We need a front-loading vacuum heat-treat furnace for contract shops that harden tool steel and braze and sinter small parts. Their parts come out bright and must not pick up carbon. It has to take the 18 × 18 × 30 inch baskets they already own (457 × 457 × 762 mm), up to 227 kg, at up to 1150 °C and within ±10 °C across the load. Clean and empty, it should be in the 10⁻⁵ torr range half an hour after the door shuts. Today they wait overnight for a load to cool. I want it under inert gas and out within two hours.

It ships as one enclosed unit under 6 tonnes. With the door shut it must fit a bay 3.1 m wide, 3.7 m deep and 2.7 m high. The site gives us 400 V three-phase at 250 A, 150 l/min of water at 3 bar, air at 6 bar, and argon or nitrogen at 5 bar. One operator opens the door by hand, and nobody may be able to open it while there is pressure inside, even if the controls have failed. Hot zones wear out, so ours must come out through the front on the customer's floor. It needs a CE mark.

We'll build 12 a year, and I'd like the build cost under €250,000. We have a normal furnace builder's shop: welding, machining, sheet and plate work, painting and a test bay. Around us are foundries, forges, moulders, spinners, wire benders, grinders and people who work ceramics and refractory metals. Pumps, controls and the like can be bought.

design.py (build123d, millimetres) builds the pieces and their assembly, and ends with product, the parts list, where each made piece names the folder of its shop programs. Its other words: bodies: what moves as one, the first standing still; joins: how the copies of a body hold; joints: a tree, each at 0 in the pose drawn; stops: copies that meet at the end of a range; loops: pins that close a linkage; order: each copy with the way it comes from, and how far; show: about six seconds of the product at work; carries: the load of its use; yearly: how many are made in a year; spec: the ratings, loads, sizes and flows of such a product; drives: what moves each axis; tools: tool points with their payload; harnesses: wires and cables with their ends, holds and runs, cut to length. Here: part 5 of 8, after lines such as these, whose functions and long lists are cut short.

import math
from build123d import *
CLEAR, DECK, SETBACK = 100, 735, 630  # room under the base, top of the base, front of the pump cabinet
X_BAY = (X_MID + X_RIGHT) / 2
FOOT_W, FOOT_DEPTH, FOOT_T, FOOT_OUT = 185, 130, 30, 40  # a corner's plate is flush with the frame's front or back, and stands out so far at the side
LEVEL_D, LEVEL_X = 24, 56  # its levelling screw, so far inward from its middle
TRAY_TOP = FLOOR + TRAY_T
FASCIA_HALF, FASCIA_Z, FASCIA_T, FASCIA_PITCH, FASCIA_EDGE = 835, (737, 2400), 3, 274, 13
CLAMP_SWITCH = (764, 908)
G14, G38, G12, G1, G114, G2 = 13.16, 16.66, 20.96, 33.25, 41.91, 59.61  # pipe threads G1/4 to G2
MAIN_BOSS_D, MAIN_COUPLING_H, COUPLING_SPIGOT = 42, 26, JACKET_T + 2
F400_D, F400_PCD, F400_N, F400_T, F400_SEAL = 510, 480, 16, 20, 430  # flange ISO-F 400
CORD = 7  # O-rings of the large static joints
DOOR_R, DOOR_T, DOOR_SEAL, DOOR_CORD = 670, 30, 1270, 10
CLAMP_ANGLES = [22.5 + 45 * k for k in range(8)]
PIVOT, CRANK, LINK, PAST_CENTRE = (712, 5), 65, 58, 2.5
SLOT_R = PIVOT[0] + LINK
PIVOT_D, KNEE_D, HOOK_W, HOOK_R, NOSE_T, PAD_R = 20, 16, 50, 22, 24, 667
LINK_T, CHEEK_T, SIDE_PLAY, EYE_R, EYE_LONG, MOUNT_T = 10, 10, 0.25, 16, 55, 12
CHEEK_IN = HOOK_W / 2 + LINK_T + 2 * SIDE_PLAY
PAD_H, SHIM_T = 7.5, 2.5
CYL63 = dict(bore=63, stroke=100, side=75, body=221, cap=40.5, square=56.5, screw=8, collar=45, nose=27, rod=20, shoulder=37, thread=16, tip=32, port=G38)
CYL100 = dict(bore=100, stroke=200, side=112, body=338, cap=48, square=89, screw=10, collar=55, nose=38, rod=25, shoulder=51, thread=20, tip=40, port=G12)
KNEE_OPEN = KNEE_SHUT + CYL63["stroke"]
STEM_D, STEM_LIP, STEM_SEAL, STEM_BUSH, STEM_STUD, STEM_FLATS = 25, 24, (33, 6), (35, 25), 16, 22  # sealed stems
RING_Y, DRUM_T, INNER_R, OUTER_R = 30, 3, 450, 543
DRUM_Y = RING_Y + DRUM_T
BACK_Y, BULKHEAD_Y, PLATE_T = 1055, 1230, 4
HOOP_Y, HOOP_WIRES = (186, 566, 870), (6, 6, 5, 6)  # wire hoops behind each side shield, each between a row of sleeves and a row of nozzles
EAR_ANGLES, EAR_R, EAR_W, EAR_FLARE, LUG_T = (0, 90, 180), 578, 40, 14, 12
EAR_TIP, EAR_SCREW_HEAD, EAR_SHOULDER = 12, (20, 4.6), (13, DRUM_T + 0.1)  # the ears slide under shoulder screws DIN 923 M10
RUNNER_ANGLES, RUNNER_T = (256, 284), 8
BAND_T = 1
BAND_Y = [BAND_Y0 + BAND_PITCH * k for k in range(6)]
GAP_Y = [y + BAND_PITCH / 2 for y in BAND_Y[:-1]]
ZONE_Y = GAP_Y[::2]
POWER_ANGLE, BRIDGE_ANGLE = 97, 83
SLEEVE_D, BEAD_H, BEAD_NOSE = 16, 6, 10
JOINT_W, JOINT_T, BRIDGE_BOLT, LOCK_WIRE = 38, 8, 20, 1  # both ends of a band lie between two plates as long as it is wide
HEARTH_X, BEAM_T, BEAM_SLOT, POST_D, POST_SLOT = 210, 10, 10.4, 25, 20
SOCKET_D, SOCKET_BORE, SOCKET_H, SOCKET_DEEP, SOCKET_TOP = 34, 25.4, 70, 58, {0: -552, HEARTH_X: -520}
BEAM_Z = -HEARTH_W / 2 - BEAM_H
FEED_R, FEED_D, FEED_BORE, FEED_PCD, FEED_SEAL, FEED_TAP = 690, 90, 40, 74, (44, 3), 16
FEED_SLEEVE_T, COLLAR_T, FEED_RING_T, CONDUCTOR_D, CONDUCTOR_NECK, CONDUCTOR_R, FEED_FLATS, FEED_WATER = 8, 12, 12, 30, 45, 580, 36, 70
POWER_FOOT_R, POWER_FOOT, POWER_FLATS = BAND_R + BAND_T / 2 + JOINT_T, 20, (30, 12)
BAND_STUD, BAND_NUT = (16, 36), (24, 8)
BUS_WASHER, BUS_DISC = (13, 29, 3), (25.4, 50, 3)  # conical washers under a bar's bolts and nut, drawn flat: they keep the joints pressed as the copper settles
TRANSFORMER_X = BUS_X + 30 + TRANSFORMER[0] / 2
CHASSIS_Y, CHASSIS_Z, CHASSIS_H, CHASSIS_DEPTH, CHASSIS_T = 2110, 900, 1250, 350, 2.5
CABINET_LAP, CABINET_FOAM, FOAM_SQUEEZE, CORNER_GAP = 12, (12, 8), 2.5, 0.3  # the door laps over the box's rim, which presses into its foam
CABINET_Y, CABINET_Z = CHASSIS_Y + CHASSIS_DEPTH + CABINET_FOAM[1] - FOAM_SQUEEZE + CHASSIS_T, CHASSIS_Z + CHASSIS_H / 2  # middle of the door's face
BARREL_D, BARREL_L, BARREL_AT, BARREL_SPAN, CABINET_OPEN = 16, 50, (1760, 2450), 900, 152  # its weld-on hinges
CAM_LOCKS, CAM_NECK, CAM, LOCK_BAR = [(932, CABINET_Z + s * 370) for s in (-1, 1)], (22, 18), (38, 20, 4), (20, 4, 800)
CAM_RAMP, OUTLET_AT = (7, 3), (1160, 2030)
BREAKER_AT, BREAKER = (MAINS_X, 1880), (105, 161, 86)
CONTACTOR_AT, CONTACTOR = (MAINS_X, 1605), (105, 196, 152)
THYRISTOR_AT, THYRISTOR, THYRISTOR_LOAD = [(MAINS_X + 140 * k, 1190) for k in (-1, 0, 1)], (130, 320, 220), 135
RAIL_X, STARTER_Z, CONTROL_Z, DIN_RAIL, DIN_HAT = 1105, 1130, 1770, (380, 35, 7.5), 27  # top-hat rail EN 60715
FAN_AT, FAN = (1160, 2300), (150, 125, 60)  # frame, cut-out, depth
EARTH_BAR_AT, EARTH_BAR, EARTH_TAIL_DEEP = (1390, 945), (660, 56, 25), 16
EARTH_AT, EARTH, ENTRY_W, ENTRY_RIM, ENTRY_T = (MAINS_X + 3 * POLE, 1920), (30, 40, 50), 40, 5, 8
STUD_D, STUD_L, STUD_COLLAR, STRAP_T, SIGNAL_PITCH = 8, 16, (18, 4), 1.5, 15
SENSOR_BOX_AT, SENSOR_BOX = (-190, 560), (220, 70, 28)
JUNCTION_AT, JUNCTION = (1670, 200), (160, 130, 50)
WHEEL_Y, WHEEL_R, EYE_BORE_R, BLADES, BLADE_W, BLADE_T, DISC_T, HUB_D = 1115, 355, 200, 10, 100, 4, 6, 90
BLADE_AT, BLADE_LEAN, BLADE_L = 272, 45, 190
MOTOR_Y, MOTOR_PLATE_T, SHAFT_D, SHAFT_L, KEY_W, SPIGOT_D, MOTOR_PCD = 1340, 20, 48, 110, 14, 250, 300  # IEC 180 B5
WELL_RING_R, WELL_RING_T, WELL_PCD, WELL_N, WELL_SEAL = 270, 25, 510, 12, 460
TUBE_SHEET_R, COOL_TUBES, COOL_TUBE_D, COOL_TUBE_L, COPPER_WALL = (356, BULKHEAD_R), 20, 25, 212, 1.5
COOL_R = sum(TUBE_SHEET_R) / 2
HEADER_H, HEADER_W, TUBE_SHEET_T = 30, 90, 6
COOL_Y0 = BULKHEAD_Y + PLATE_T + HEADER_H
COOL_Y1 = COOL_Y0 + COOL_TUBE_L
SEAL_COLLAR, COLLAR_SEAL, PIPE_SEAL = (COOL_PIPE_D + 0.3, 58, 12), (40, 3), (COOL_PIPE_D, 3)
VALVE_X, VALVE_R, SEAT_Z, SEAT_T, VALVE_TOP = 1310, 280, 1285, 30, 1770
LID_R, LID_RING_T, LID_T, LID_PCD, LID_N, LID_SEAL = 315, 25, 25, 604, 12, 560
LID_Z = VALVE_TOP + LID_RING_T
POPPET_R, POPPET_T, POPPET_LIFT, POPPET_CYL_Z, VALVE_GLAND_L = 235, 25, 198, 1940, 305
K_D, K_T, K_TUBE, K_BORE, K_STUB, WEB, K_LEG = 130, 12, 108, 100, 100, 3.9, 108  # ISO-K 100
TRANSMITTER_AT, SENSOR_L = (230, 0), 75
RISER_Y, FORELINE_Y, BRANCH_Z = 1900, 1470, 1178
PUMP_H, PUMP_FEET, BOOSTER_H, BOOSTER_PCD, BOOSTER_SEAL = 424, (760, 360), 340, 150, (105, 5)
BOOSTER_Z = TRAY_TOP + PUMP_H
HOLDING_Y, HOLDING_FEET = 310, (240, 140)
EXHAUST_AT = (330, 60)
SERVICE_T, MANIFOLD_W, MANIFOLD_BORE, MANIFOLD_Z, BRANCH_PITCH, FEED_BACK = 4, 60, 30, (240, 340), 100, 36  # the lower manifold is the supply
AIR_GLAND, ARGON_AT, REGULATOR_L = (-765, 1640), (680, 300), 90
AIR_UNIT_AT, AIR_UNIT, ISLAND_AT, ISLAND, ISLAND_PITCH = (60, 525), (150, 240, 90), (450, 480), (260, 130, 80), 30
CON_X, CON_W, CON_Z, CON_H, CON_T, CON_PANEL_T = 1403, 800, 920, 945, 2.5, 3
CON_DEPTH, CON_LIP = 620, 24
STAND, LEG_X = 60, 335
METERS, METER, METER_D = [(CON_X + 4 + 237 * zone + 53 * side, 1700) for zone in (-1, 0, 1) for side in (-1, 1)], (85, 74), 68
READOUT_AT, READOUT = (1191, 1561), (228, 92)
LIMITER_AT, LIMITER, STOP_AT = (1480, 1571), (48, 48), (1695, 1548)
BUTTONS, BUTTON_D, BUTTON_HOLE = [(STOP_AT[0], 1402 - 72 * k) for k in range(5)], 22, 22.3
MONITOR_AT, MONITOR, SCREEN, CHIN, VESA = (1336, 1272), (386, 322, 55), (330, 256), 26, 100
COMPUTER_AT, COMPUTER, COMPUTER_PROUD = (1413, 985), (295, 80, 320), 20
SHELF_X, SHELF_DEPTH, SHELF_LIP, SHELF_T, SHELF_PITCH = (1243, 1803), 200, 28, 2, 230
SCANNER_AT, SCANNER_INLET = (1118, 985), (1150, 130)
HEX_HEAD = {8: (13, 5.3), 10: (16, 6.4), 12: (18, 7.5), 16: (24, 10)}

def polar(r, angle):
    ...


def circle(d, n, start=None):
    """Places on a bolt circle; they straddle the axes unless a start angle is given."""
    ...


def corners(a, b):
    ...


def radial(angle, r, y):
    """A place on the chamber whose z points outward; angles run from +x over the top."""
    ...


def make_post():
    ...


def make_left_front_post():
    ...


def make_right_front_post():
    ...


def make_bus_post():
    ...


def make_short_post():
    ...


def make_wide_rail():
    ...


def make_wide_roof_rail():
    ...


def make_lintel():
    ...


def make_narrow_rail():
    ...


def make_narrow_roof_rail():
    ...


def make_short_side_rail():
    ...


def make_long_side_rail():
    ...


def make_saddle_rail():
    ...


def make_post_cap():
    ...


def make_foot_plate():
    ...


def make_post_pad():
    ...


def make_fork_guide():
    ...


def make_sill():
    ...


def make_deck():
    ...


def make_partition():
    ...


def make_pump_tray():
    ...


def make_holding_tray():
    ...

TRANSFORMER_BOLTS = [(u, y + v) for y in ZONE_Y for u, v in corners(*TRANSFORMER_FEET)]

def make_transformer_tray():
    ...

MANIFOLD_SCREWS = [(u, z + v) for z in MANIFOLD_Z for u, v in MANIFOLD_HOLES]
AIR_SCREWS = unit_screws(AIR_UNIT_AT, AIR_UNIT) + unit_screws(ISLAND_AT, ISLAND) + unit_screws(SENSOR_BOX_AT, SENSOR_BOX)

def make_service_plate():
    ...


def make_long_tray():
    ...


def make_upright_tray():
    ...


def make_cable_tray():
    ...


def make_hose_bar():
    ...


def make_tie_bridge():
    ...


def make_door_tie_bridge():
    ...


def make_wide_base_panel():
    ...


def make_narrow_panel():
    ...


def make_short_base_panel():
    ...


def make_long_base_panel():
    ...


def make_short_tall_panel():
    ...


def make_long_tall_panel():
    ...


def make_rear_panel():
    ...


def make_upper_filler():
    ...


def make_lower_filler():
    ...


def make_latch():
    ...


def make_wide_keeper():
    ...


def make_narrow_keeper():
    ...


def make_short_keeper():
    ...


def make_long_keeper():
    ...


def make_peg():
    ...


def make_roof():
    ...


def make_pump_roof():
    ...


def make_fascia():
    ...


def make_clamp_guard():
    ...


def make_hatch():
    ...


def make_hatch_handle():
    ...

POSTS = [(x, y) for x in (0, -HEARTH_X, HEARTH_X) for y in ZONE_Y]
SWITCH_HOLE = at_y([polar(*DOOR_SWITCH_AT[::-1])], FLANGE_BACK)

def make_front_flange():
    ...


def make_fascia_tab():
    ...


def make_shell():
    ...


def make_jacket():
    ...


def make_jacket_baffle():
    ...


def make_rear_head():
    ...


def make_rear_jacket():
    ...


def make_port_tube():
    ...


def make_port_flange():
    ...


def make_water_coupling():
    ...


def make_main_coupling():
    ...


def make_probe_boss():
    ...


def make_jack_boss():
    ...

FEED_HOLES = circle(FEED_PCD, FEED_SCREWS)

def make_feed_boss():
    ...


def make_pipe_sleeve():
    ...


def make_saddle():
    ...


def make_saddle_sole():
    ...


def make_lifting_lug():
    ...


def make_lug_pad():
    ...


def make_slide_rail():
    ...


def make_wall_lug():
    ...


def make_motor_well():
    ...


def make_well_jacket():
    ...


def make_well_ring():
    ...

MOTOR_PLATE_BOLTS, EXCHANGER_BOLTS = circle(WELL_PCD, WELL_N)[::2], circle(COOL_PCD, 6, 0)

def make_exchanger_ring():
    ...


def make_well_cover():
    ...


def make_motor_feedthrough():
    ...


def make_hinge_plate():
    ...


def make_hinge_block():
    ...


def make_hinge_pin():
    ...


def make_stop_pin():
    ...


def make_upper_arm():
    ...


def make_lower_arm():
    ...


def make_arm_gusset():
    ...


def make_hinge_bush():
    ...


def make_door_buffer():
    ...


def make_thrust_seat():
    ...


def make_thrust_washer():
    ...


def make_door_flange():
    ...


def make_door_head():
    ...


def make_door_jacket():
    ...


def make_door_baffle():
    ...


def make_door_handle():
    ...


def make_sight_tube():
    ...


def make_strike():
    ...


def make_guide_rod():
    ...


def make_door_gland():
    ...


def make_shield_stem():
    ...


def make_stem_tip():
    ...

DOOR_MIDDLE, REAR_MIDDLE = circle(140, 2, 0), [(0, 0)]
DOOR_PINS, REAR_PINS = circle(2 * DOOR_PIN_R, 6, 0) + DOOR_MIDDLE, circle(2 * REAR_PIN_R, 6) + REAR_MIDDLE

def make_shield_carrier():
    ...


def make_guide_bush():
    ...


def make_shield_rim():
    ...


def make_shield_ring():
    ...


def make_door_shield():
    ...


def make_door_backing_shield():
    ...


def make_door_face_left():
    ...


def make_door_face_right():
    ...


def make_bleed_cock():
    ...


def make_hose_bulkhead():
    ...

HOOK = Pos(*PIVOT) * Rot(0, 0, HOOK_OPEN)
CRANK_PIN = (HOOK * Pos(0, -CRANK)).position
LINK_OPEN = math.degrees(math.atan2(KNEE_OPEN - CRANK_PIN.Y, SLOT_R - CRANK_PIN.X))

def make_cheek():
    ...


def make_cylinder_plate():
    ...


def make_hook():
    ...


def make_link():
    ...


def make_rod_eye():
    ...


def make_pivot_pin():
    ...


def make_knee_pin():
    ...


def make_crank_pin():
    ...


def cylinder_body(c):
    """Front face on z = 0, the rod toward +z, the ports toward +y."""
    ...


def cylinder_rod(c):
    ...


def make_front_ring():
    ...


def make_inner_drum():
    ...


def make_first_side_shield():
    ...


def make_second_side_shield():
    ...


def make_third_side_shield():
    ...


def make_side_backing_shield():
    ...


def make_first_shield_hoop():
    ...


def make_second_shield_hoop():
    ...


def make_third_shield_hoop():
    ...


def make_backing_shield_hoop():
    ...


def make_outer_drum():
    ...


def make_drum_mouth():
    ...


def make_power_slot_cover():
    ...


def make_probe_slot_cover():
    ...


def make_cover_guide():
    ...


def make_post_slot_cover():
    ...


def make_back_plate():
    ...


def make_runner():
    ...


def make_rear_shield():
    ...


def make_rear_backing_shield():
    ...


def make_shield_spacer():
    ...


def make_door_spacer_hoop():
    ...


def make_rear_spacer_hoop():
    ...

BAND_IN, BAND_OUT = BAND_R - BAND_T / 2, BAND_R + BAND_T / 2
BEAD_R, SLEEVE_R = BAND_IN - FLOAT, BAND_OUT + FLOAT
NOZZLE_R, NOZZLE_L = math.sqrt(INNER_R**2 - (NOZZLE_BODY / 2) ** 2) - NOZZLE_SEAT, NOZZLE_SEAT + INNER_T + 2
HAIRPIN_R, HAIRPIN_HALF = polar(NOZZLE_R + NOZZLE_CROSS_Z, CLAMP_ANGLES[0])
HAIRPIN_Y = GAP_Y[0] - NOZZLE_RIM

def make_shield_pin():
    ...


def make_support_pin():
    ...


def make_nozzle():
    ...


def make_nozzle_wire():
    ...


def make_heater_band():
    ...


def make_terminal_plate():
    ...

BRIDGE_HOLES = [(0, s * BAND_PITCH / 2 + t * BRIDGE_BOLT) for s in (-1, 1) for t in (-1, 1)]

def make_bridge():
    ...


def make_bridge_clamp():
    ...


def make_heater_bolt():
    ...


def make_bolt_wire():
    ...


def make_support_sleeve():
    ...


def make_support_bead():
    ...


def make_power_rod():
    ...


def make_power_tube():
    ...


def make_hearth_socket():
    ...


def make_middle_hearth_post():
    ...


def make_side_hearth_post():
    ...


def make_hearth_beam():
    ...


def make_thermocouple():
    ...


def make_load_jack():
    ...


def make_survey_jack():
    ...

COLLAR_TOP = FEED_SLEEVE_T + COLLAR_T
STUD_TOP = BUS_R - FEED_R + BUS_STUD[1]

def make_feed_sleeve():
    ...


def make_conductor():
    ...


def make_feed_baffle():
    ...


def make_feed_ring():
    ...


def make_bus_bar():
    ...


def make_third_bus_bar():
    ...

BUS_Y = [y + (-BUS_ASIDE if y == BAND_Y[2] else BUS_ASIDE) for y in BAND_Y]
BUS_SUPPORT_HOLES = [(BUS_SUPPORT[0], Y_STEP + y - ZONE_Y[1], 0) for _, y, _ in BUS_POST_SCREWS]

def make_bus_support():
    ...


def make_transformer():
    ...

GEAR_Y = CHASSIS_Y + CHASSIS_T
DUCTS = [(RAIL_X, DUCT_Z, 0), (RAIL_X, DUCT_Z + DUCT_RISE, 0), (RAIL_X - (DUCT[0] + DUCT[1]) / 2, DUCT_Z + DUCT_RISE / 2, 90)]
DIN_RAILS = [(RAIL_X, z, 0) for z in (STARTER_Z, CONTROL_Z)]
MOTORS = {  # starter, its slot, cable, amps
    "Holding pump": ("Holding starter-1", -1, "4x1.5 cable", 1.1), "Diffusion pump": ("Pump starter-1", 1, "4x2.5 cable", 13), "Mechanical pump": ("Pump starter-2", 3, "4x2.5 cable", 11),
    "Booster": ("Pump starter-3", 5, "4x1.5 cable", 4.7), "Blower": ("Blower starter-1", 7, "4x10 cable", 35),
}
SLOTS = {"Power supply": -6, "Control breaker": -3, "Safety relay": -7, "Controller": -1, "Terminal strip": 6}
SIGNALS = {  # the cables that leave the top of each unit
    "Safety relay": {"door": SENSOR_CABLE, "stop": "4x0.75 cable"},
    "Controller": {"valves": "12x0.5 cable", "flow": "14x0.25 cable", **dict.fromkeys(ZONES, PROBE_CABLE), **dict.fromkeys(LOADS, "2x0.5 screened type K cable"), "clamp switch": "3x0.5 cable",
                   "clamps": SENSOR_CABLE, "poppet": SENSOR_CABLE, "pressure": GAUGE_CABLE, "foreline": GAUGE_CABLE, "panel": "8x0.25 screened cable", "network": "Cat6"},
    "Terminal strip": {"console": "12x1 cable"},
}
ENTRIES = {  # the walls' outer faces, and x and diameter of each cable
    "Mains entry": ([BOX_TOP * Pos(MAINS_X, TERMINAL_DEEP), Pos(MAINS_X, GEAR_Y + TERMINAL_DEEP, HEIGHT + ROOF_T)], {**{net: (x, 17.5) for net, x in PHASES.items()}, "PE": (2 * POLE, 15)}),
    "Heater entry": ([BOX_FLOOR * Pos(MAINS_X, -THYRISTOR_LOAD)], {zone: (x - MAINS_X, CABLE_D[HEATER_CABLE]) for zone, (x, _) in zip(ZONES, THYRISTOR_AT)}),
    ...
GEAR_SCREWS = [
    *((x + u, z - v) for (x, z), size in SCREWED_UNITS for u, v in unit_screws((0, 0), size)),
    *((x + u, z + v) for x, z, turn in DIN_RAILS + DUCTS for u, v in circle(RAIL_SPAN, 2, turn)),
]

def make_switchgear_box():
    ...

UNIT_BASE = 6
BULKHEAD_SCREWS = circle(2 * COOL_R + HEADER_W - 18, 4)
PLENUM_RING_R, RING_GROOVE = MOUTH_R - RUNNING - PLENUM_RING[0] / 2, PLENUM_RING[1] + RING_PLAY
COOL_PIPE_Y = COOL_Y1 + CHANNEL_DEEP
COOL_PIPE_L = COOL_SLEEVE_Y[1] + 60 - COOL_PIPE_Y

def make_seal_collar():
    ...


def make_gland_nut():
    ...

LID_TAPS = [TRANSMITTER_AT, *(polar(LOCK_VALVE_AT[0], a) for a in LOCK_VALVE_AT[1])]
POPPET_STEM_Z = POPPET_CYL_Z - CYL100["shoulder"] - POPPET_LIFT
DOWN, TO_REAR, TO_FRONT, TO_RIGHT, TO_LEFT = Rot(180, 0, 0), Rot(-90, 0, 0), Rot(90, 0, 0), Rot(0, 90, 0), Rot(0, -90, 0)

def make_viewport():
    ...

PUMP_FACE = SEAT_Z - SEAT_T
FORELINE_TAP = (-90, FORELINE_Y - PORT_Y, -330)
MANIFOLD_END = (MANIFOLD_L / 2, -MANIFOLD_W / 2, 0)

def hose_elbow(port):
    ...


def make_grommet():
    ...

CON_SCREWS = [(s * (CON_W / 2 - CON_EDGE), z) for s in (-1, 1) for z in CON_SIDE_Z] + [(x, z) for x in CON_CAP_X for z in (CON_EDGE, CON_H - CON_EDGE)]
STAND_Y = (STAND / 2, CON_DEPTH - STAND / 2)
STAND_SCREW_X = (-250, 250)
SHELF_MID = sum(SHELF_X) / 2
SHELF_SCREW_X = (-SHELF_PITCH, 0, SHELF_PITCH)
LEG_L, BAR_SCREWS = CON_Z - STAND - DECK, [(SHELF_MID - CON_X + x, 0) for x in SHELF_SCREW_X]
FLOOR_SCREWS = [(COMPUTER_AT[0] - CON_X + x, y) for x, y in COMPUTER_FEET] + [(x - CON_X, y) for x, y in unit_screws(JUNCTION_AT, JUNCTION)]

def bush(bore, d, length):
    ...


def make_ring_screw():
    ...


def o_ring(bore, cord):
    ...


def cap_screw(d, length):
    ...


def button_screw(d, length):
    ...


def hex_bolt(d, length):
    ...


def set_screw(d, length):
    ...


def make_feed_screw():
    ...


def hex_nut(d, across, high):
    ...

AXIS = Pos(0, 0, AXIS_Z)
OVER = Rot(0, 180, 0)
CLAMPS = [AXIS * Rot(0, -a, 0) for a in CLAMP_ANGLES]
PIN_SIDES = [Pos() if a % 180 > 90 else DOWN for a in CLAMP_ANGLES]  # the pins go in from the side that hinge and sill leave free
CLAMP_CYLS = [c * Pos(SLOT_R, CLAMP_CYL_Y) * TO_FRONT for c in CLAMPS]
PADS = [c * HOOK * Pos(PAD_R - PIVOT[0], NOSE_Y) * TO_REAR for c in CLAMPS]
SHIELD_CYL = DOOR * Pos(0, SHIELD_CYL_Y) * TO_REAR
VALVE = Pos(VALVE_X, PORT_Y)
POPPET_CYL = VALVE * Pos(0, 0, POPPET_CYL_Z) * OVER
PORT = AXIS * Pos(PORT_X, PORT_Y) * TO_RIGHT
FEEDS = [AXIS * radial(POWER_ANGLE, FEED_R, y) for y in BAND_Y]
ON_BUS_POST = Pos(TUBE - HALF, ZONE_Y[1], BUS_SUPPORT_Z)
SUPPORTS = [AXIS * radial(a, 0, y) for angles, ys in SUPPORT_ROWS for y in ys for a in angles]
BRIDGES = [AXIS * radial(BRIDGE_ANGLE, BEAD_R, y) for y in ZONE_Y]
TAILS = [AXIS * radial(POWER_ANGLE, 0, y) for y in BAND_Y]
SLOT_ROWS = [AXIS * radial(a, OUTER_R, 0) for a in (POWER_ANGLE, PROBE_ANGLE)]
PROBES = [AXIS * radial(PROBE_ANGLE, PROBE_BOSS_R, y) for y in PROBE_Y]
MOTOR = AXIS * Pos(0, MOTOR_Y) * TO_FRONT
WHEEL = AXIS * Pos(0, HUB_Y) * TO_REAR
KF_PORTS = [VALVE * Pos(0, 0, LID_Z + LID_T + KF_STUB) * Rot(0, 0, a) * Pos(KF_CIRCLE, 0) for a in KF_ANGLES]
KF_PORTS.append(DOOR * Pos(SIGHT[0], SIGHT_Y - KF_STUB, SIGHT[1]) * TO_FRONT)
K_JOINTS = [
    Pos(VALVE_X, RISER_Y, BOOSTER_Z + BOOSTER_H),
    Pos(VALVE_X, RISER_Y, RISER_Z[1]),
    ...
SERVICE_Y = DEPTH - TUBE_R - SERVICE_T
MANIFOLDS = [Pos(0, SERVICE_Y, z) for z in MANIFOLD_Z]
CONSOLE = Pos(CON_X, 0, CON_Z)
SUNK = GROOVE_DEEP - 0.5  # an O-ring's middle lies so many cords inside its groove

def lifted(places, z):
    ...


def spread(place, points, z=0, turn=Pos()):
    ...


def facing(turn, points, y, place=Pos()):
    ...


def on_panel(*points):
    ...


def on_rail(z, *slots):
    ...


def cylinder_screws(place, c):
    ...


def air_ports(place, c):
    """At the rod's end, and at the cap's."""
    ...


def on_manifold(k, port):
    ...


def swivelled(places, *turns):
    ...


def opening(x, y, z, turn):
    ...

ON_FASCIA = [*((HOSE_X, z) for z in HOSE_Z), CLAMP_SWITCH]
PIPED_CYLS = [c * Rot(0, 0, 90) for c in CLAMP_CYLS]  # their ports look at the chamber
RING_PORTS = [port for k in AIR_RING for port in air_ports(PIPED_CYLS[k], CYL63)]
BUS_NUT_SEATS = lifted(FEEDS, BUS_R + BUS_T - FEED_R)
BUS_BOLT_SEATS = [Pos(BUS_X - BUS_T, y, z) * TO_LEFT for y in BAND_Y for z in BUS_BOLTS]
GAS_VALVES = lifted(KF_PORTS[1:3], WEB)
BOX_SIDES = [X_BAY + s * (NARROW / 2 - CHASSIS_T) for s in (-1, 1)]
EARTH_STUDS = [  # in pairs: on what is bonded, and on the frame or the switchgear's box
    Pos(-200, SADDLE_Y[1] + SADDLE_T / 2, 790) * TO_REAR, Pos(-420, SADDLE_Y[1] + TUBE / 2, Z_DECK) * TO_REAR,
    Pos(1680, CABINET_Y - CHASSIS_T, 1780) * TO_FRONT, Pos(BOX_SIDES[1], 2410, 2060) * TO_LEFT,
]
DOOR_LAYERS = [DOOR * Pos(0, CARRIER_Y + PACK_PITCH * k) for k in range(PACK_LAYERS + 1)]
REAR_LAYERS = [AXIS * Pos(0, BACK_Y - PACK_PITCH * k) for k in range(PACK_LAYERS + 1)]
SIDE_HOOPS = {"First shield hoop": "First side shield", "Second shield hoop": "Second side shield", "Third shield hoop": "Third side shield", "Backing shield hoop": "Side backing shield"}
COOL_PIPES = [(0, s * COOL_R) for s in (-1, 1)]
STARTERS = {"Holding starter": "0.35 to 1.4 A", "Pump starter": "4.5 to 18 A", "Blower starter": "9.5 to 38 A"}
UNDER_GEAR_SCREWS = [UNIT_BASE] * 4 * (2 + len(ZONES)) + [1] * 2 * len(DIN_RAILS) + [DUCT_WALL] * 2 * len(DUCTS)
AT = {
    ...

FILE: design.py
    **{name: DOOR_LAYERS[:1] for name in ("Shield carrier", "Shield rim")},
    "Door backing shield": DOOR_LAYERS[1:2],
    "Door shield": DOOR_LAYERS[2:-1],
    **{name: DOOR_LAYERS[-1:] for name in ("Door face left", "Door face right", "Shield ring")},
    "Shield spacer": [p for layer in DOOR_LAYERS[:-1] for p in facing(TO_REAR, DOOR_MIDDLE, 0, layer)] + [p for layer in REAR_LAYERS[:-1] for p in facing(TO_FRONT, REAR_MIDDLE, 0, layer)],
    "Door spacer hoop": DOOR_LAYERS[:-1],
    "Rear spacer hoop": [layer * DOWN for layer in REAR_LAYERS[:-1]],
    "Shield pin": facing(TO_REAR, DOOR_PINS, 0, DOOR_LAYERS[-1]) + facing(TO_FRONT, REAR_PINS, 0, REAR_LAYERS[-1]),
    # Clamps
    "Cheek": [c * Pos((side * Pos(0, 0, s * (CHEEK_IN + CHEEK_T / 2))).position) for c, side in zip(CLAMPS, PIN_SIDES) for s in (1, -1)],
    **{name: CLAMP_CYLS for name in ("Cylinder plate", "Clamp cylinder rod")},
    "Clamp cylinder": PIPED_CYLS,
    "Cylinder screw": [p for c in (*CLAMP_CYLS, SHIELD_CYL) for p in cylinder_screws(c, CYL63)],
    "Rod eye": [c * Pos(SLOT_R, KNEE_OPEN) for c in CLAMPS],
    "Hook": [c * HOOK for c in CLAMPS],
    "Link": [c * Pos(CRANK_PIN) * Rot(0, 0, LINK_OPEN) * Pos(0, 0, s * (CHEEK_IN + HOOK_W / 2) / 2) for c in CLAMPS for s in (-1, 1)],
    "Pivot pin": [c * Pos(*PIVOT) * side for c, side in zip(CLAMPS, PIN_SIDES)],
    "Knee pin": [c * Pos(SLOT_R, KNEE_OPEN) * side for c, side in zip(CLAMPS, PIN_SIDES)],
    "Crank pin": [c * Pos(CRANK_PIN) for c in CLAMPS],
    "Pad shim": PADS,
    "Pad screw": lifted(PADS, SHIM_T),
    # Hot zone
    **{name: [AXIS] for name in ("Inner drum", "Outer drum", "Drum mouth", "Post slot cover", "First side shield", "Second side shield", "Third side shield", "Side backing shield")},
    **{name: [AXIS * Pos(0, y) for y in HOOP_Y] for name in SIDE_HOOPS},
    "Power slot cover": SLOT_ROWS[:1],
    "Probe slot cover": SLOT_ROWS[1:],
    "Cover guide": SLOT_ROWS,
    "Front ring": [AXIS * Pos(0, DRUM_Y)],
    "Ring screw": facing(TO_FRONT, [polar(EAR_R, a) for a in EAR_ANGLES], DRUM_Y - EAR_SHOULDER[1], AXIS),
    "Back plate": REAR_LAYERS[:1],
    "Rear backing shield": REAR_LAYERS[1:2],
    "Rear shield": REAR_LAYERS[2:],
    "Runner": [AXIS * radial(a, OUTER_R, 0) for a in RUNNER_ANGLES],
    "Nozzle": [AXIS * radial(a, NOZZLE_R, y) for a in CLAMP_ANGLES for y in GAP_Y],
    "Nozzle wire": [AXIS * radial(a, HAIRPIN_R, HAIRPIN_Y) * TO_REAR for a in range(0, 360, 90)],
    "Heater band": [AXIS * Pos(0, y) for y in BAND_Y],
    "Support sleeve": lifted(SUPPORTS, SLEEVE_R),
    "Support bead": lifted(SUPPORTS, BEAD_R),
    "Support pin": [p * DOWN for p in lifted(SUPPORTS, BEAD_R - BEAD_H)],
    "Bridge": BRIDGES,
    "Bridge clamp": lifted(BRIDGES, JOINT_T + BAND_T),
    "Heater bolt": [p for bridge in BRIDGES for p in spread(bridge, BRIDGE_HOLES, 0, DOWN)],
    "Bolt wire": [AXIS * radial(BRIDGE_ANGLE, BEAD_R - HEX_HEAD[8][1] / 2, y) * TO_REAR for y in BAND_Y],
    "Terminal plate": lifted(TAILS, BAND_OUT) + lifted(TAILS, BAND_IN - JOINT_T),
    "Heater nut": [p * DOWN for k in (0, 1) for p in lifted(TAILS, BAND_IN - JOINT_T - k * BAND_NUT[1])],  # the second locks the first
    "Power rod": lifted(FEEDS, POWER_FOOT_R - FEED_R),
    "Power tube": lifted(FEEDS, POWER_FOOT_R + POWER_FOOT - FEED_R),
    "Hearth socket": [AXIS * Pos(x, y, SOCKET_TOP[abs(x)]) for x, y in POSTS],
    "Middle hearth post": [AXIS * Pos(x, y, SOCKET_TOP[0] - SOCKET_DEEP) for x, y in POSTS if not x],
    "Side hearth post": [AXIS * Pos(x, y, SOCKET_TOP[HEARTH_X] - SOCKET_DEEP) for x, y in POSTS if x],
    "Hearth beam": [AXIS * Pos(k * HEARTH_X, ZONE_Y[1], BEAM_Z) for k in (0, -1, 1)],
    "Thermocouple": PROBES,
    # Heater supply
    "Feed sleeve": FEEDS,
    "Conductor": [feed * Rot(0, 0, 90) for feed in FEEDS],
    "Feed baffle": [feed * Rot(0, 0, 90) for feed in lifted(FEEDS, STUD_TOP)],
    "Feed elbow": [feed * Pos(0, 0, FEED_WATER) * side * Pos(0, 0, FEED_FLATS / 2) * Rot(0, 0, 15) for feed in FEEDS for side in (TO_FRONT, TO_REAR)],
    "Feed seal": lifted(FEEDS, -3 * SUNK) + lifted(FEEDS, FEED_SLEEVE_T - 3 * SUNK),
    "Feed ring": lifted(FEEDS, COLLAR_TOP),
    "Feed screw": [p for feed in FEEDS for p in spread(feed, FEED_HOLES, COLLAR_TOP + FEED_RING_T)],
    "Bus bar": [AXIS * Pos(0, y) for y in BUS_Y[:2] + BUS_Y[3:]],
    "Third bus bar": [AXIS * Pos(0, BUS_Y[2])],
    "Bus nut washer": BUS_NUT_SEATS,
    "Bus nut": lifted(BUS_NUT_SEATS, BUS_DISC[2]),
    "Bus bolt washer": BUS_BOLT_SEATS,
    "Bus bolt": lifted(BUS_BOLT_SEATS, BUS_WASHER[2]),
    "Bus support": [ON_BUS_POST],
    "Bus support screw": [ON_BUS_POST * Pos(*at) * TO_RIGHT for at in BUS_SUPPORT_HOLES],
    "Transformer": [Pos(TRANSFORMER_X, y, TRAY_TOP) for y in ZONE_Y],
    "Foot bolt": spread(Pos(TRANSFORMER_X, 0), TRANSFORMER_BOLTS, TRAY_TOP + 15) + spread(Pos(VALVE_X, RISER_Y), corners(*PUMP_FEET), TRAY_TOP + 15),
    "Main breaker": facing(TO_REAR, [BREAKER_AT], GEAR_Y),
    "Main handle": facing(TO_REAR, [BREAKER_AT], CABINET_Y),
    "Cabinet door": [opening(X_BAY, CABINET_Y, CHASSIS_Z - CABINET_LAP, 180)],
    "Cabinet gasket": [Pos(X_BAY, CABINET_Y - CHASSIS_T, CABINET_Z)],
    **{name: [Pos(*BARREL_AT, CABINET_Z + s * BARREL_SPAN / 2) for s in (-1, 1)] for name in ("Cabinet hinge pintle", "Cabinet hinge barrel")},
    **{name: facing(TO_REAR, CAM_LOCKS, CABINET_Y) for name in ("Cabinet lock", "Cabinet lock cam")},
    "Lock bar": [Pos(BOX_SIDES[0], CABINET_Y - CAM_NECK[1], CABINET_Z)],
    "Outlet filter": facing(TO_REAR, [OUTLET_AT], CABINET_Y),
    "Earth bar": facing(TO_REAR, [EARTH_BAR_AT], GEAR_Y),
    "Heater contactor": facing(TO_REAR, [CONTACTOR_AT], GEAR_Y),
    "Thyristor unit": facing(TO_REAR, THYRISTOR_AT, GEAR_Y),
    **{name: [Pos(x, GEAR_Y, z) * TO_REAR * Rot(0, 0, turn) for x, z, turn in places] for name, places in (("DIN rail", DIN_RAILS), ("Wire duct", DUCTS))},
    "Gear screw": [*(Pos(x, GEAR_Y + t, z) * TO_REAR for (x, z), t in zip(GEAR_SCREWS, UNDER_GEAR_SCREWS)), *facing(TO_FRONT, AIR_SCREWS, SERVICE_Y - UNIT_BASE)],
    **{name: on_rail(STARTER_Z, *(k for copy, k, _, _ in MOTORS.values() if copy.startswith(name))) for name in STARTERS},
    **{name: on_rail(CONTROL_Z if name in SIGNALS else STARTER_Z, k) for name, k in SLOTS.items()},
    "Comb bar": on_rail(STARTER_Z, 0),
    **{name: places for name, (places, _) in ENTRIES.items()},
    "Filter fan": [Pos(*FAN_AT, CHASSIS_Z) * DOWN],
    "Earth terminal": facing(TO_REAR, [EARTH_AT], GEAR_Y),
    "Earth stud": EARTH_STUDS,
    "Earth nut": lifted(EARTH_STUDS, STUD_COLLAR[1] + STRAP_T),
    "Door switch": [AXIS * Pos(*SWITCH_HOLE[0]) * TO_REAR],
    "Sensor box": facing(TO_FRONT, [SENSOR_BOX_AT], SERVICE_Y),
    # Gas cooling
    "Motor plate": [AXIS * Pos(0, MOTOR_Y)],
    **{name: [MOTOR] for name in ("Blower motor", "Blower shaft")},
    "Motor bolt": spread(MOTOR, circle(MOTOR_PCD, 4), -15, DOWN),
    **{name: [WHEEL] for name in ("Wheel hub", "Hub plug")},
    "Wheel disc": lifted([WHEEL], -DISC_T),
    "Wheel shroud": lifted([WHEEL], BLADE_W),
    "Wheel blade": [WHEEL * Rot(0, 0, 360 * k / BLADES) * Pos(BLADE_AT, 0) * Rot(0, 0, BLADE_LEAN) for k in range(BLADES)],
    "Wheel screw": [WHEEL * Pos(0, 0, -DISC_T - 10) * DOWN],
    **{name: [AXIS * Pos(0, BULKHEAD_Y)] for name in ("Bulkhead", "Inlet ring")},
    "Plenum ring": [AXIS * Pos(0, BULKHEAD_Y + PLATE_T + RING_GROOVE / 2)],
    "Bulkhead screw": facing(TO_FRONT, BULKHEAD_SCREWS, BULKHEAD_Y, AXIS),
    **{name: [AXIS * Pos(0, COOL_Y0)] for name in ("Front header", "Front tube sheet")},
    "Rear header": [AXIS * Pos(0, COOL_Y1)],
    "Rear tube sheet": [AXIS * Pos(0, COOL_Y1 - TUBE_SHEET_T)],
    "Finned tube": [AXIS * Pos(0, COOL_Y0) * TO_REAR * Rot(0, 0, 360 * (k + 0.5) / COOL_TUBES) * Pos(COOL_R, 0) for k in range(COOL_TUBES)],

    "Cooling pipe": facing(TO_REAR, COOL_PIPES, COOL_PIPE_Y, AXIS),
    "Exchanger bolt": facing(TO_FRONT, EXCHANGER_BOLTS, COOL_Y1 - TUBE_SHEET_T, AXIS),
    # Vacuum system and services
    **{name: [VALVE * AXIS] for name in ("Valve body", "Valve neck", "Roughing pipe")},
    "Neck flange": [PORT],
    "Port bolt": spread(PORT, circle(F400_PCD, F400_N), F400_T) + spread(VALVE, circle(F400_PCD, F400_N), PUMP_FACE - F400_T, DOWN),
    "Port seal": [PORT * Pos(0, 0, -SUNK * CORD), *(VALVE * Pos(0, 0, z + SUNK * CORD) * DOWN for z in (PUMP_FACE, SEAT_Z))],
    **{name: [VALVE * Pos(0, 0, SEAT_Z)] for name in ("Valve seat", "Poppet")},
    **{name: [VALVE * Pos(0, 0, LID_Z)] for name in ("Lid ring", "Valve lid")},
    "Lid seal": [VALVE * Pos(0, 0, LID_Z - SUNK * CORD)],
    "Lid bolt": spread(VALVE, circle(LID_PCD, LID_N), LID_Z + LID_T),
    **{name: [POPPET_CYL] for name in ("Valve gland", "Poppet cylinder")},
    "Poppet cylinder rod": lifted([POPPET_CYL], POPPET_LIFT),
    "Poppet cylinder screw": cylinder_screws(POPPET_CYL, CYL100),
    "Poppet stem": [VALVE * Pos(0, 0, POPPET_STEM_Z) * DOWN],
    **{name: KF_PORTS for name in ("KF stub", "KF centring ring")},
    "KF clamp half": [p * Rot(0, 0, turn) for p in KF_PORTS for turn in (0, 180)],
    "Pirani gauge": lifted(KF_PORTS[:1], WEB),
    "Cold cathode gauge": lifted(KF_PORTS[4:5], WEB),
    "Pressure transmitter": [VALVE * Pos(*TRANSMITTER_AT, LID_Z + LID_T)],
    "Door lock valve": [VALVE * Pos(*at, LID_Z + LID_T) for at in LID_TAPS[1:]],
    "Foreline gauge": [VALVE * Pos(0, 0, PUMP_FACE) * Pos(*FORELINE_TAP) * TO_LEFT],
    "Relief valve": lifted(KF_PORTS[3:4], WEB),
    **{name: GAS_VALVES for name in ("Gas valve", "Gas valve disc")},
    **{name: [Pos(VALVE_X, RISER_Y, BRANCH_Z)] for name in ("Riser", "Foreline pipe")},
    "Weld flange": [K_JOINTS[0] * Pos(0, 0, WEB) * DOWN, K_JOINTS[1]],
    "Pipe bellows": [K_JOINTS[2] * Pos(0, 0, WEB) * DOWN, K_JOINTS[3]],
    "Centring ring": K_JOINTS,
    "Claw clamp": [joint * Rot(0, 0, 45 + 90 * k) for joint in K_JOINTS for k in range(4)],
    **{name: [K_JOINTS[k] * Pos(0, 0, WEB) * Rot(0, 0, turn) for k, turn in ((1, -90), (4, 90))] for name in ("Line valve", "Line valve disc")},
    "Diffusion pump": [VALVE * Pos(0, 0, PUMP_FACE)],
    "Mechanical pump": [Pos(VALVE_X, RISER_Y, TRAY_TOP)],
    "Booster": [Pos(VALVE_X, RISER_Y, BOOSTER_Z)],
    "Booster seal": [Pos(VALVE_X, RISER_Y, BOOSTER_Z - SUNK * BOOSTER_SEAL[1])],
    "Booster bolt": spread(Pos(VALVE_X, RISER_Y), circle(BOOSTER_PCD, 4), BOOSTER_Z + 15),
    "Holding pump": [Pos(VALVE_X, HOLDING_Y, TRAY_TOP)],
    "Service screw": spread(Pos(VALVE_X, HOLDING_Y), corners(*HOLDING_FEET), TRAY_TOP + 8) + facing(TO_REAR, MANIFOLD_SCREWS, SERVICE_Y + SERVICE_T),
    "Exhaust pipe": [Pos(VALVE_X, RISER_Y, BOOSTER_Z) * Pos(*EXHAUST_AT)],
    "Water manifold": MANIFOLDS,
    "Manifold plug": [place * Pos(*MANIFOLD_END) * TO_RIGHT for place in MANIFOLDS],
    "Water valve": on_manifold(0, G12),
    "Main valve": on_manifold(0, G1),
    "Flow switch": on_manifold(1, G12),
    "Main flow switch": on_manifold(1, G1),
    "Pipe elbow": facing(TO_REAR * Rot(0, 0, 180), COOL_PIPES, COOL_PIPE_Y + COOL_PIPE_L, AXIS),
    "Argon regulator": facing(TO_REAR, [ARGON_AT], SERVICE_Y + COUPLING_SPIGOT),
    "Air tee": RING_PORTS[:-2],
    "Air elbow": RING_PORTS[-2:] + swivelled(air_ports(SHIELD_CYL, CYL63), 180, 180),
    "Poppet air elbow": air_ports(POPPET_CYL, CYL100),
    "Air unit": facing(TO_FRONT, [AIR_UNIT_AT], SERVICE_Y),
    "Valve island": facing(TO_FRONT, [ISLAND_AT], SERVICE_Y),
    # Console
    "Stand leg": [Pos(CON_X + s * LEG_X, y, DECK + LEG_L / 2) for s, y in ((-1, STAND_Y[0]), (-1, STAND_Y[1]), (1, STAND_Y[1]))],
    "Stand bar": [CONSOLE * Pos(0, y, -STAND / 2) for y in STAND_Y],
    "Stand tie": [CONSOLE * Pos(s * (CON_W - STAND) / 2, CON_DEPTH / 2, -STAND / 2) for s in (-1, 1)],
    "Stand screw": spread(CONSOLE, [(x, y) for x in STAND_SCREW_X for y in STAND_Y], CON_T) + facing(TO_FRONT, [(SHELF_MID + x, CON_Z - STAND / 2) for x in SHELF_SCREW_X], -SHELF_T),
    "Console side": [CONSOLE * Pos(0, 0, CON_H / 2) * turn * Pos(-CON_W / 2, 0) for turn in (Pos(), OVER)],
    "Console top": [CONSOLE * Pos(0, 0, CON_H) * OVER],
    **{name: [CONSOLE] for name in ("Console floor", "Console panel")},
    "Console back": [CONSOLE * Pos(0, CON_DEPTH)],
    "Console screw": facing(TO_FRONT, CON_SCREWS, -CON_PANEL_T, CONSOLE),
    "Shelf": [Pos(SHELF_MID, 0, CON_Z)],
    "Keyboard": [Pos(SHELF_X[0] + 195, 85 - SHELF_DEPTH, CON_Z)],
    "Mouse": [Pos(STOP_AT[0] - 5, 75 - SHELF_DEPTH, CON_Z)],
    **{name: on_panel(*METERS) for name in ("Meter", "Meter dial")},
    **{name: on_panel(READOUT_AT) for name in ("Vacuum readout", "Readout window", "Readout clip")},
    **{name: on_panel(LIMITER_AT) for name in ("Limit controller", "Limit window", "Limit clip")},
    "Meter nut": facing(TO_REAR, METERS, 0),
    "Ring nut": facing(TO_REAR, [*ON_FASCIA, *BUTTONS, STOP_AT, SCANNER_AT], 0) + facing(TO_FRONT, [BREAKER_AT], CABINET_Y - CHASSIS_T),
    "Emergency stop": on_panel(STOP_AT),
    "Power lamp": on_panel(BUTTONS[0]),
    "Cycle lamp": on_panel(BUTTONS[1]),
    "Push button": on_panel(*BUTTONS[2:4]),
    "Selector": on_panel(BUTTONS[4]) + facing(TO_FRONT, [CLAMP_SWITCH], -FASCIA_T),
    **{name: on_panel(MONITOR_AT) for name in ("Monitor", "Screen")},
    "Monitor screw": spread(on_panel(MONITOR_AT)[0], corners(VESA, VESA), -CON_PANEL_T, DOWN),
    "Computer": [Pos(COMPUTER_AT[0], 0, COMPUTER_AT[1])],
    "Console terminals": [Pos(*JUNCTION_AT, CON_Z + CON_T)],
    "Computer screw": spread(CONSOLE, FLOOR_SCREWS, CON_T + UNIT_BASE),
    **{name: on_panel(SCANNER_AT) for name in ("Scanner holder", "Scanner")},
    "Cord bush": [Pos(*SCANNER_INLET, CON_Z) * DOWN],
}


def copies(name, piece):
    return [place * piece for place in AT[name]]


if __name__ == "__main__":
    assembly = Compound(children=[
        *copies("Left front post", make_left_front_post()),  # Left front post
        *copies("Right front post", make_right_front_post()),  # Right front post
        *copies("Short post", make_short_post()),  # Short post
        *copies("Bus post", make_bus_post()),  # Bus post
        *copies("Post", make_post()),  # Post
        *copies("Short side rail", make_short_side_rail()),  # Short side rail
        *copies("Long side rail", make_long_side_rail()),  # Long side rail
        *copies("Wide rail", make_wide_rail()),  # Wide rail
        *copies("Saddle rail", make_saddle_rail()),  # Saddle rail
        *copies("Lintel", make_lintel()),  # Lintel
        *copies("Wide roof rail", make_wide_roof_rail()),  # Wide roof rail
        *copies("Narrow rail", make_narrow_rail()),  # Narrow rail
        *copies("Narrow roof rail", make_narrow_roof_rail()),  # Narrow roof rail
        *copies("Foot plate", make_foot_plate()),  # Foot plate
        *copies("Levelling screw", set_screw(LEVEL_D, FOOT_T)),  # Levelling screw
        *copies("Post pad", make_post_pad()),  # Post pad
        *copies("Post cap", make_post_cap()),  # Post cap
        *copies("Fork guide", make_fork_guide()),  # Fork guide
        *copies("Sill", make_sill()),  # Sill
        *copies("Deck", make_deck()),  # Deck
        *copies("Partition", make_partition()),  # Partition
        *copies("Pump tray", make_pump_tray()),  # Pump tray
        *copies("Holding tray", make_holding_tray()),  # Holding tray
        *copies("Transformer tray", make_transformer_tray()),  # Transformer tray
        *copies("Service plate", make_service_plate()),  # Service plate
        *copies("Switchgear box", make_switchgear_box()),  # Switchgear box
        *copies("Upper filler", make_upper_filler()),  # Upper filler
        *copies("Lower filler", make_lower_filler()),  # Lower filler
        *copies("Long tray", make_long_tray()),  # Long tray
        *copies("Upright tray", make_upright_tray()),  # Upright tray
        *copies("Cable tray", make_cable_tray()),  # Cable tray
        *copies("Hose bar", make_hose_bar()),  # Hose bar
        *copies("Tie bridge", make_tie_bridge()),  # Tie bridge
        *copies("Wide base panel", make_wide_base_panel()),  # Wide base panel
        *copies("Narrow panel", make_narrow_panel()),  # Narrow panel
        *copies("Short base panel", make_short_base_panel()),  # Short base panel
        *copies("Long base panel", make_long_base_panel()),  # Long base panel
        *copies("Short tall panel", make_short_tall_panel()),  # Short tall panel
        *copies("Long tall panel", make_long_tall_panel()),  # Long tall panel
        *copies("Rear panel", make_rear_panel()),  # Rear panel
        *copies("Latch", make_latch()),  # Latch
        *copies("Wide keeper", make_wide_keeper()),  # Wide keeper
        *copies("Narrow keeper", make_narrow_keeper()),  # Narrow keeper
        *copies("Short keeper", make_short_keeper()),  # Short keeper
        *copies("Long keeper", make_long_keeper()),  # Long keeper
        *copies("Peg", make_peg()),  # Peg
        *copies("Roof", make_roof()),  # Roof
        *copies("Pump roof", make_pump_roof()),  # Pump roof
        *copies("Roof screw", button_screw(6, 12)),  # Roof screw
        *copies("Fascia", make_fascia()),  # Fascia
        *copies("Fascia screw", button_screw(6, 12)),  # Fascia screw
        *copies("Clamp guard", make_clamp_guard()),  # Clamp guard
        *copies("Hose bulkhead", make_hose_bulkhead()),  # Hose bulkhead
        *copies("Grommet", make_grommet()),  # Grommet
        *copies("Hatch", make_hatch()),  # Hatch
        *copies("Hatch handle", make_hatch_handle()),  # Hatch handle
        *copies("Handle screw", button_screw(5, 10)),  # Handle screw
        *copies("Front flange", make_front_flange()),  # Front flange
        *copies("Fascia tab", make_fascia_tab()),  # Fascia tab
        *copies("Shell", make_shell()),  # Shell
        *copies("Jacket", make_jacket()),  # Jacket
        *copies("Rear head", make_rear_head()),  # Rear head
        *copies("Port tube", make_port_tube()),  # Port tube
        *copies("Port flange", make_port_flange()),  # Port flange
        *copies("Water coupling", make_water_coupling()),  # Water coupling
        *copies("Main coupling", make_main_coupling()),  # Main coupling
        *copies("Hose elbow", hose_elbow(G12)),  # Hose elbow
        *copies("Main elbow", hose_elbow(G1)),  # Main elbow
        *copies("Bleed cock", make_bleed_cock()),  # Bleed cock
        *copies("Probe boss", make_probe_boss()),  # Probe boss
        *copies("Jack boss", make_jack_boss()),  # Jack boss
        *copies("Load jack", make_load_jack()),  # Load jack
        *copies("Survey jack", make_survey_jack()),  # Survey jack
        *copies("Feed boss", make_feed_boss()),  # Feed boss
        *copies("Pipe sleeve", make_pipe_sleeve()),  # Pipe sleeve
        *copies("Seal collar", make_seal_collar()),  # Seal collar
        *copies("Collar seal", o_ring(*COLLAR_SEAL)),  # Collar seal
        *copies("Pipe seal", o_ring(*PIPE_SEAL)),  # Pipe seal
        *copies("Gland nut", make_gland_nut()),  # Gland nut
        *copies("Saddle", make_saddle()),  # Saddle
        *copies("Saddle sole", make_saddle_sole()),  # Saddle sole
        *copies("Saddle bolt", hex_bolt(16, 110)),  # Saddle bolt
        *copies("Saddle nut", hex_nut(16, 24, 14.8)),  # Saddle nut
        *copies("Jacket baffle", make_jacket_baffle()),  # Jacket baffle
        *copies("Rear jacket", make_rear_jacket()),  # Rear jacket
        *copies("Lifting lug", make_lifting_lug()),  # Lifting lug
        *copies("Lug pad", make_lug_pad()),  # Lug pad
        *copies("Slide rail", make_slide_rail()),  # Slide rail
        *copies("Wall lug", make_wall_lug()),  # Wall lug
        *copies("Motor well", make_motor_well()),  # Motor well
        *copies("Well jacket", make_well_jacket()),  # Well jacket
        *copies("Well ring", make_well_ring()),  # Well ring
        *copies("Exchanger ring", make_exchanger_ring()),  # Exchanger ring
        *copies("Well cover", make_well_cover()),  # Well cover
        *copies("Well seal", o_ring(WELL_SEAL, CORD)),  # Well seal
        *copies("Well bolt", hex_bolt(12, 40)),  # Well bolt
        *copies("Motor feedthrough", make_motor_feedthrough()),  # Motor feedthrough
        *copies("Hinge plate", make_hinge_plate()),  # Hinge plate
        *copies("Hinge block", make_hinge_block()),  # Hinge block
        *copies("Hinge pin", make_hinge_pin()),  # Hinge pin
        *copies("Hinge set screw", set_screw(12, 35)),  # Hinge set screw
        *copies("Stop pin", make_stop_pin()),  # Stop pin
        *copies("Door buffer", make_door_buffer()),  # Door buffer
        *copies("Thrust seat", make_thrust_seat()),  # Thrust seat
        *copies("Thrust washer", make_thrust_washer()),  # Thrust washer
        *copies("Door flange", make_door_flange()),  # Door flange
        *copies("Door seal", o_ring(DOOR_SEAL, DOOR_CORD)),  # Door seal
        *copies("Door head", make_door_head()),  # Door head
        *copies("Upper arm", make_upper_arm()),  # Upper arm
        *copies("Lower arm", make_lower_arm()),  # Lower arm
        *copies("Arm gusset", make_arm_gusset()),  # Arm gusset
        *copies("Hinge bush", make_hinge_bush()),  # Hinge bush
        *copies("Door baffle", make_door_baffle()),  # Door baffle
        *copies("Strike", make_strike()),  # Strike
        *copies("Door handle", make_door_handle()),  # Door handle
        *copies("Door tie bridge", make_door_tie_bridge()),  # Door tie bridge
        *copies("Sight tube", make_sight_tube()),  # Sight tube
        *copies("Viewport", make_viewport()),  # Viewport
        *copies("Guide rod", make_guide_rod()),  # Guide rod
        *copies("Guide bush", make_guide_bush()),  # Guide bush
        *copies("Door gland", make_door_gland()),  # Door gland
        *copies("Door jacket", make_door_jacket()),  # Door jacket
        *copies("Shield cylinder", cylinder_body(CYL63)),  # Shield cylinder
        *copies("Shield cylinder rod", cylinder_rod(CYL63)),  # Shield cylinder rod
        *copies("Shield stem", make_shield_stem()),  # Shield stem
        *copies("Stem tip", make_stem_tip()),  # Stem tip
        *copies("Stem nut", hex_nut(16, 24, 8)),  # Stem nut
        *copies("Stem seal", bush(STEM_LIP, *STEM_SEAL)),  # Stem seal
        *copies("Stem bush", bush(STEM_D, *STEM_BUSH)),  # Stem bush
        *copies("Shield carrier", make_shield_carrier()),  # Shield carrier
        *copies("Shield rim", make_shield_rim()),  # Shield rim
        *copies("Door backing shield", make_door_backing_shield()),  # Door backing shield
        *copies("Door shield", make_door_shield()),  # Door shield
        *copies("Door face left", make_door_face_left()),  # Door face left
        *copies("Door face right", make_door_face_right()),  # Door face right
        *copies("Shield ring", make_shield_ring()),  # Shield ring
        *copies("Shield spacer", make_shield_spacer()),  # Shield spacer
        *copies("Door spacer hoop", make_door_spacer_hoop()),  # Door spacer hoop
        *copies("Rear spacer hoop", make_rear_spacer_hoop()),  # Rear spacer hoop
        *copies("Shield pin", make_shield_pin()),  # Shield pin
        *copies("Cheek", make_cheek()),  # Cheek
        *copies("Cylinder plate", make_cylinder_plate()),  # Cylinder plate
        *copies("Clamp cylinder rod", cylinder_rod(CYL63)),  # Clamp cylinder rod
        *copies("Clamp cylinder", cylinder_body(CYL63)),  # Clamp cylinder
        *copies("Cylinder screw", cap_screw(8, 25)),  # Cylinder screw
        *copies("Rod eye", make_rod_eye()),  # Rod eye
        *copies("Hook", make_hook()),  # Hook
        *copies("Link", make_link()),  # Link
        *copies("Pivot pin", make_pivot_pin()),  # Pivot pin
        *copies("Knee pin", make_knee_pin()),  # Knee pin
        *copies("Crank pin", make_crank_pin()),  # Crank pin
        *copies("Pad shim", bush(13, 24, SHIM_T)),  # Pad shim
        *copies("Pad screw", hex_bolt(12, 20)),  # Pad screw
        *copies("Inner drum", make_inner_drum()),  # Inner drum
        *copies("Outer drum", make_outer_drum()),  # Outer drum
        *copies("Drum mouth", make_drum_mouth()),  # Drum mouth
        *copies("Power slot cover", make_power_slot_cover()),  # Power slot cover
        *copies("Probe slot cover", make_probe_slot_cover()),  # Probe slot cover
        *copies("Post slot cover", make_post_slot_cover()),  # Post slot cover
        *copies("Cover guide", make_cover_guide()),  # Cover guide
        *copies("First side shield", make_first_side_shield()),  # First side shield
        *copies("Second side shield", make_second_side_shield()),  # Second side shield
        *copies("Third side shield", make_third_side_shield()),  # Third side shield
        *copies("Side backing shield", make_side_backing_shield()),  # Side backing shield
        *copies("First shield hoop", make_first_shield_hoop()),  # First shield hoop
        *copies("Second shield hoop", make_second_shield_hoop()),  # Second shield hoop
        *copies("Third shield hoop", make_third_shield_hoop()),  # Third shield hoop
        *copies("Backing shield hoop", make_backing_shield_hoop()),  # Backing shield hoop
        *copies("Front ring", make_front_ring()),  # Front ring
        *copies("Ring screw", make_ring_screw()),  # Ring screw
        *copies("Back plate", make_back_plate()),  # Back plate
        *copies("Rear backing shield", make_rear_backing_shield()),  # Rear backing shield
        *copies("Rear shield", make_rear_shield()),  # Rear shield
        *copies("Runner", make_runner()),  # Runner
        *copies("Nozzle", make_nozzle()),  # Nozzle
        *copies("Nozzle wire", make_nozzle_wire()),  # Nozzle wire
        *copies("Heater band", make_heater_band()),  # Heater band
        *copies("Support sleeve", make_support_sleeve()),  # Support sleeve
        *copies("Support bead", make_support_bead()),  # Support bead
        *copies("Support pin", make_support_pin()),  # Support pin
        *copies("Bridge", make_bridge()),  # Bridge
        *copies("Bridge clamp", make_bridge_clamp()),  # Bridge clamp
        *copies("Bolt wire", make_bolt_wire()),  # Bolt wire
        *copies("Terminal plate", make_terminal_plate()),  # Terminal plate
        *copies("Heater bolt", make_heater_bolt()),  # Heater bolt
        *copies("Heater nut", hex_nut(BAND_STUD[0], *BAND_NUT)),  # Heater nut
        *copies("Power rod", make_power_rod()),  # Power rod
        *copies("Power tube", make_power_tube()),  # Power tube
        *copies("Hearth socket", make_hearth_socket()),  # Hearth socket
        *copies("Middle hearth post", make_middle_hearth_post()),  # Middle hearth post
        *copies("Side hearth post", make_side_hearth_post()),  # Side hearth post
        *copies("Hearth beam", make_hearth_beam()),  # Hearth beam
        *copies("Thermocouple", make_thermocouple()),  # Thermocouple
        *copies("Feed sleeve", make_feed_sleeve()),  # Feed sleeve
        *copies("Conductor", make_conductor()),  # Conductor
        *copies("Feed baffle", make_feed_baffle()),  # Feed baffle
        *copies("Feed elbow", hose_elbow(G14)),  # Feed elbow
        *copies("Feed seal", o_ring(*FEED_SEAL)),  # Feed seal
        *copies("Feed ring", make_feed_ring()),  # Feed ring
        *copies("Feed screw", make_feed_screw()),  # Feed screw
        *copies("Bus bar", make_bus_bar()),  # Bus bar
        *copies("Third bus bar", make_third_bus_bar()),  # Third bus bar
        *copies("Bus nut washer", bush(*BUS_DISC)),  # Bus nut washer
        *copies("Bus nut", hex_nut(24, 36, 12)),  # Bus nut
        *copies("Bus bolt washer", bush(*BUS_WASHER)),  # Bus bolt washer
        *copies("Bus bolt", hex_bolt(12, 35)),  # Bus bolt
        *copies("Bus support", make_bus_support()),  # Bus support
        *copies("Bus support screw", cap_screw(6, 45)),  # Bus support screw
        *copies("Transformer", make_transformer()),  # Transformer
        *copies("Foot bolt", hex_bolt(10, 25)),  # Foot bolt
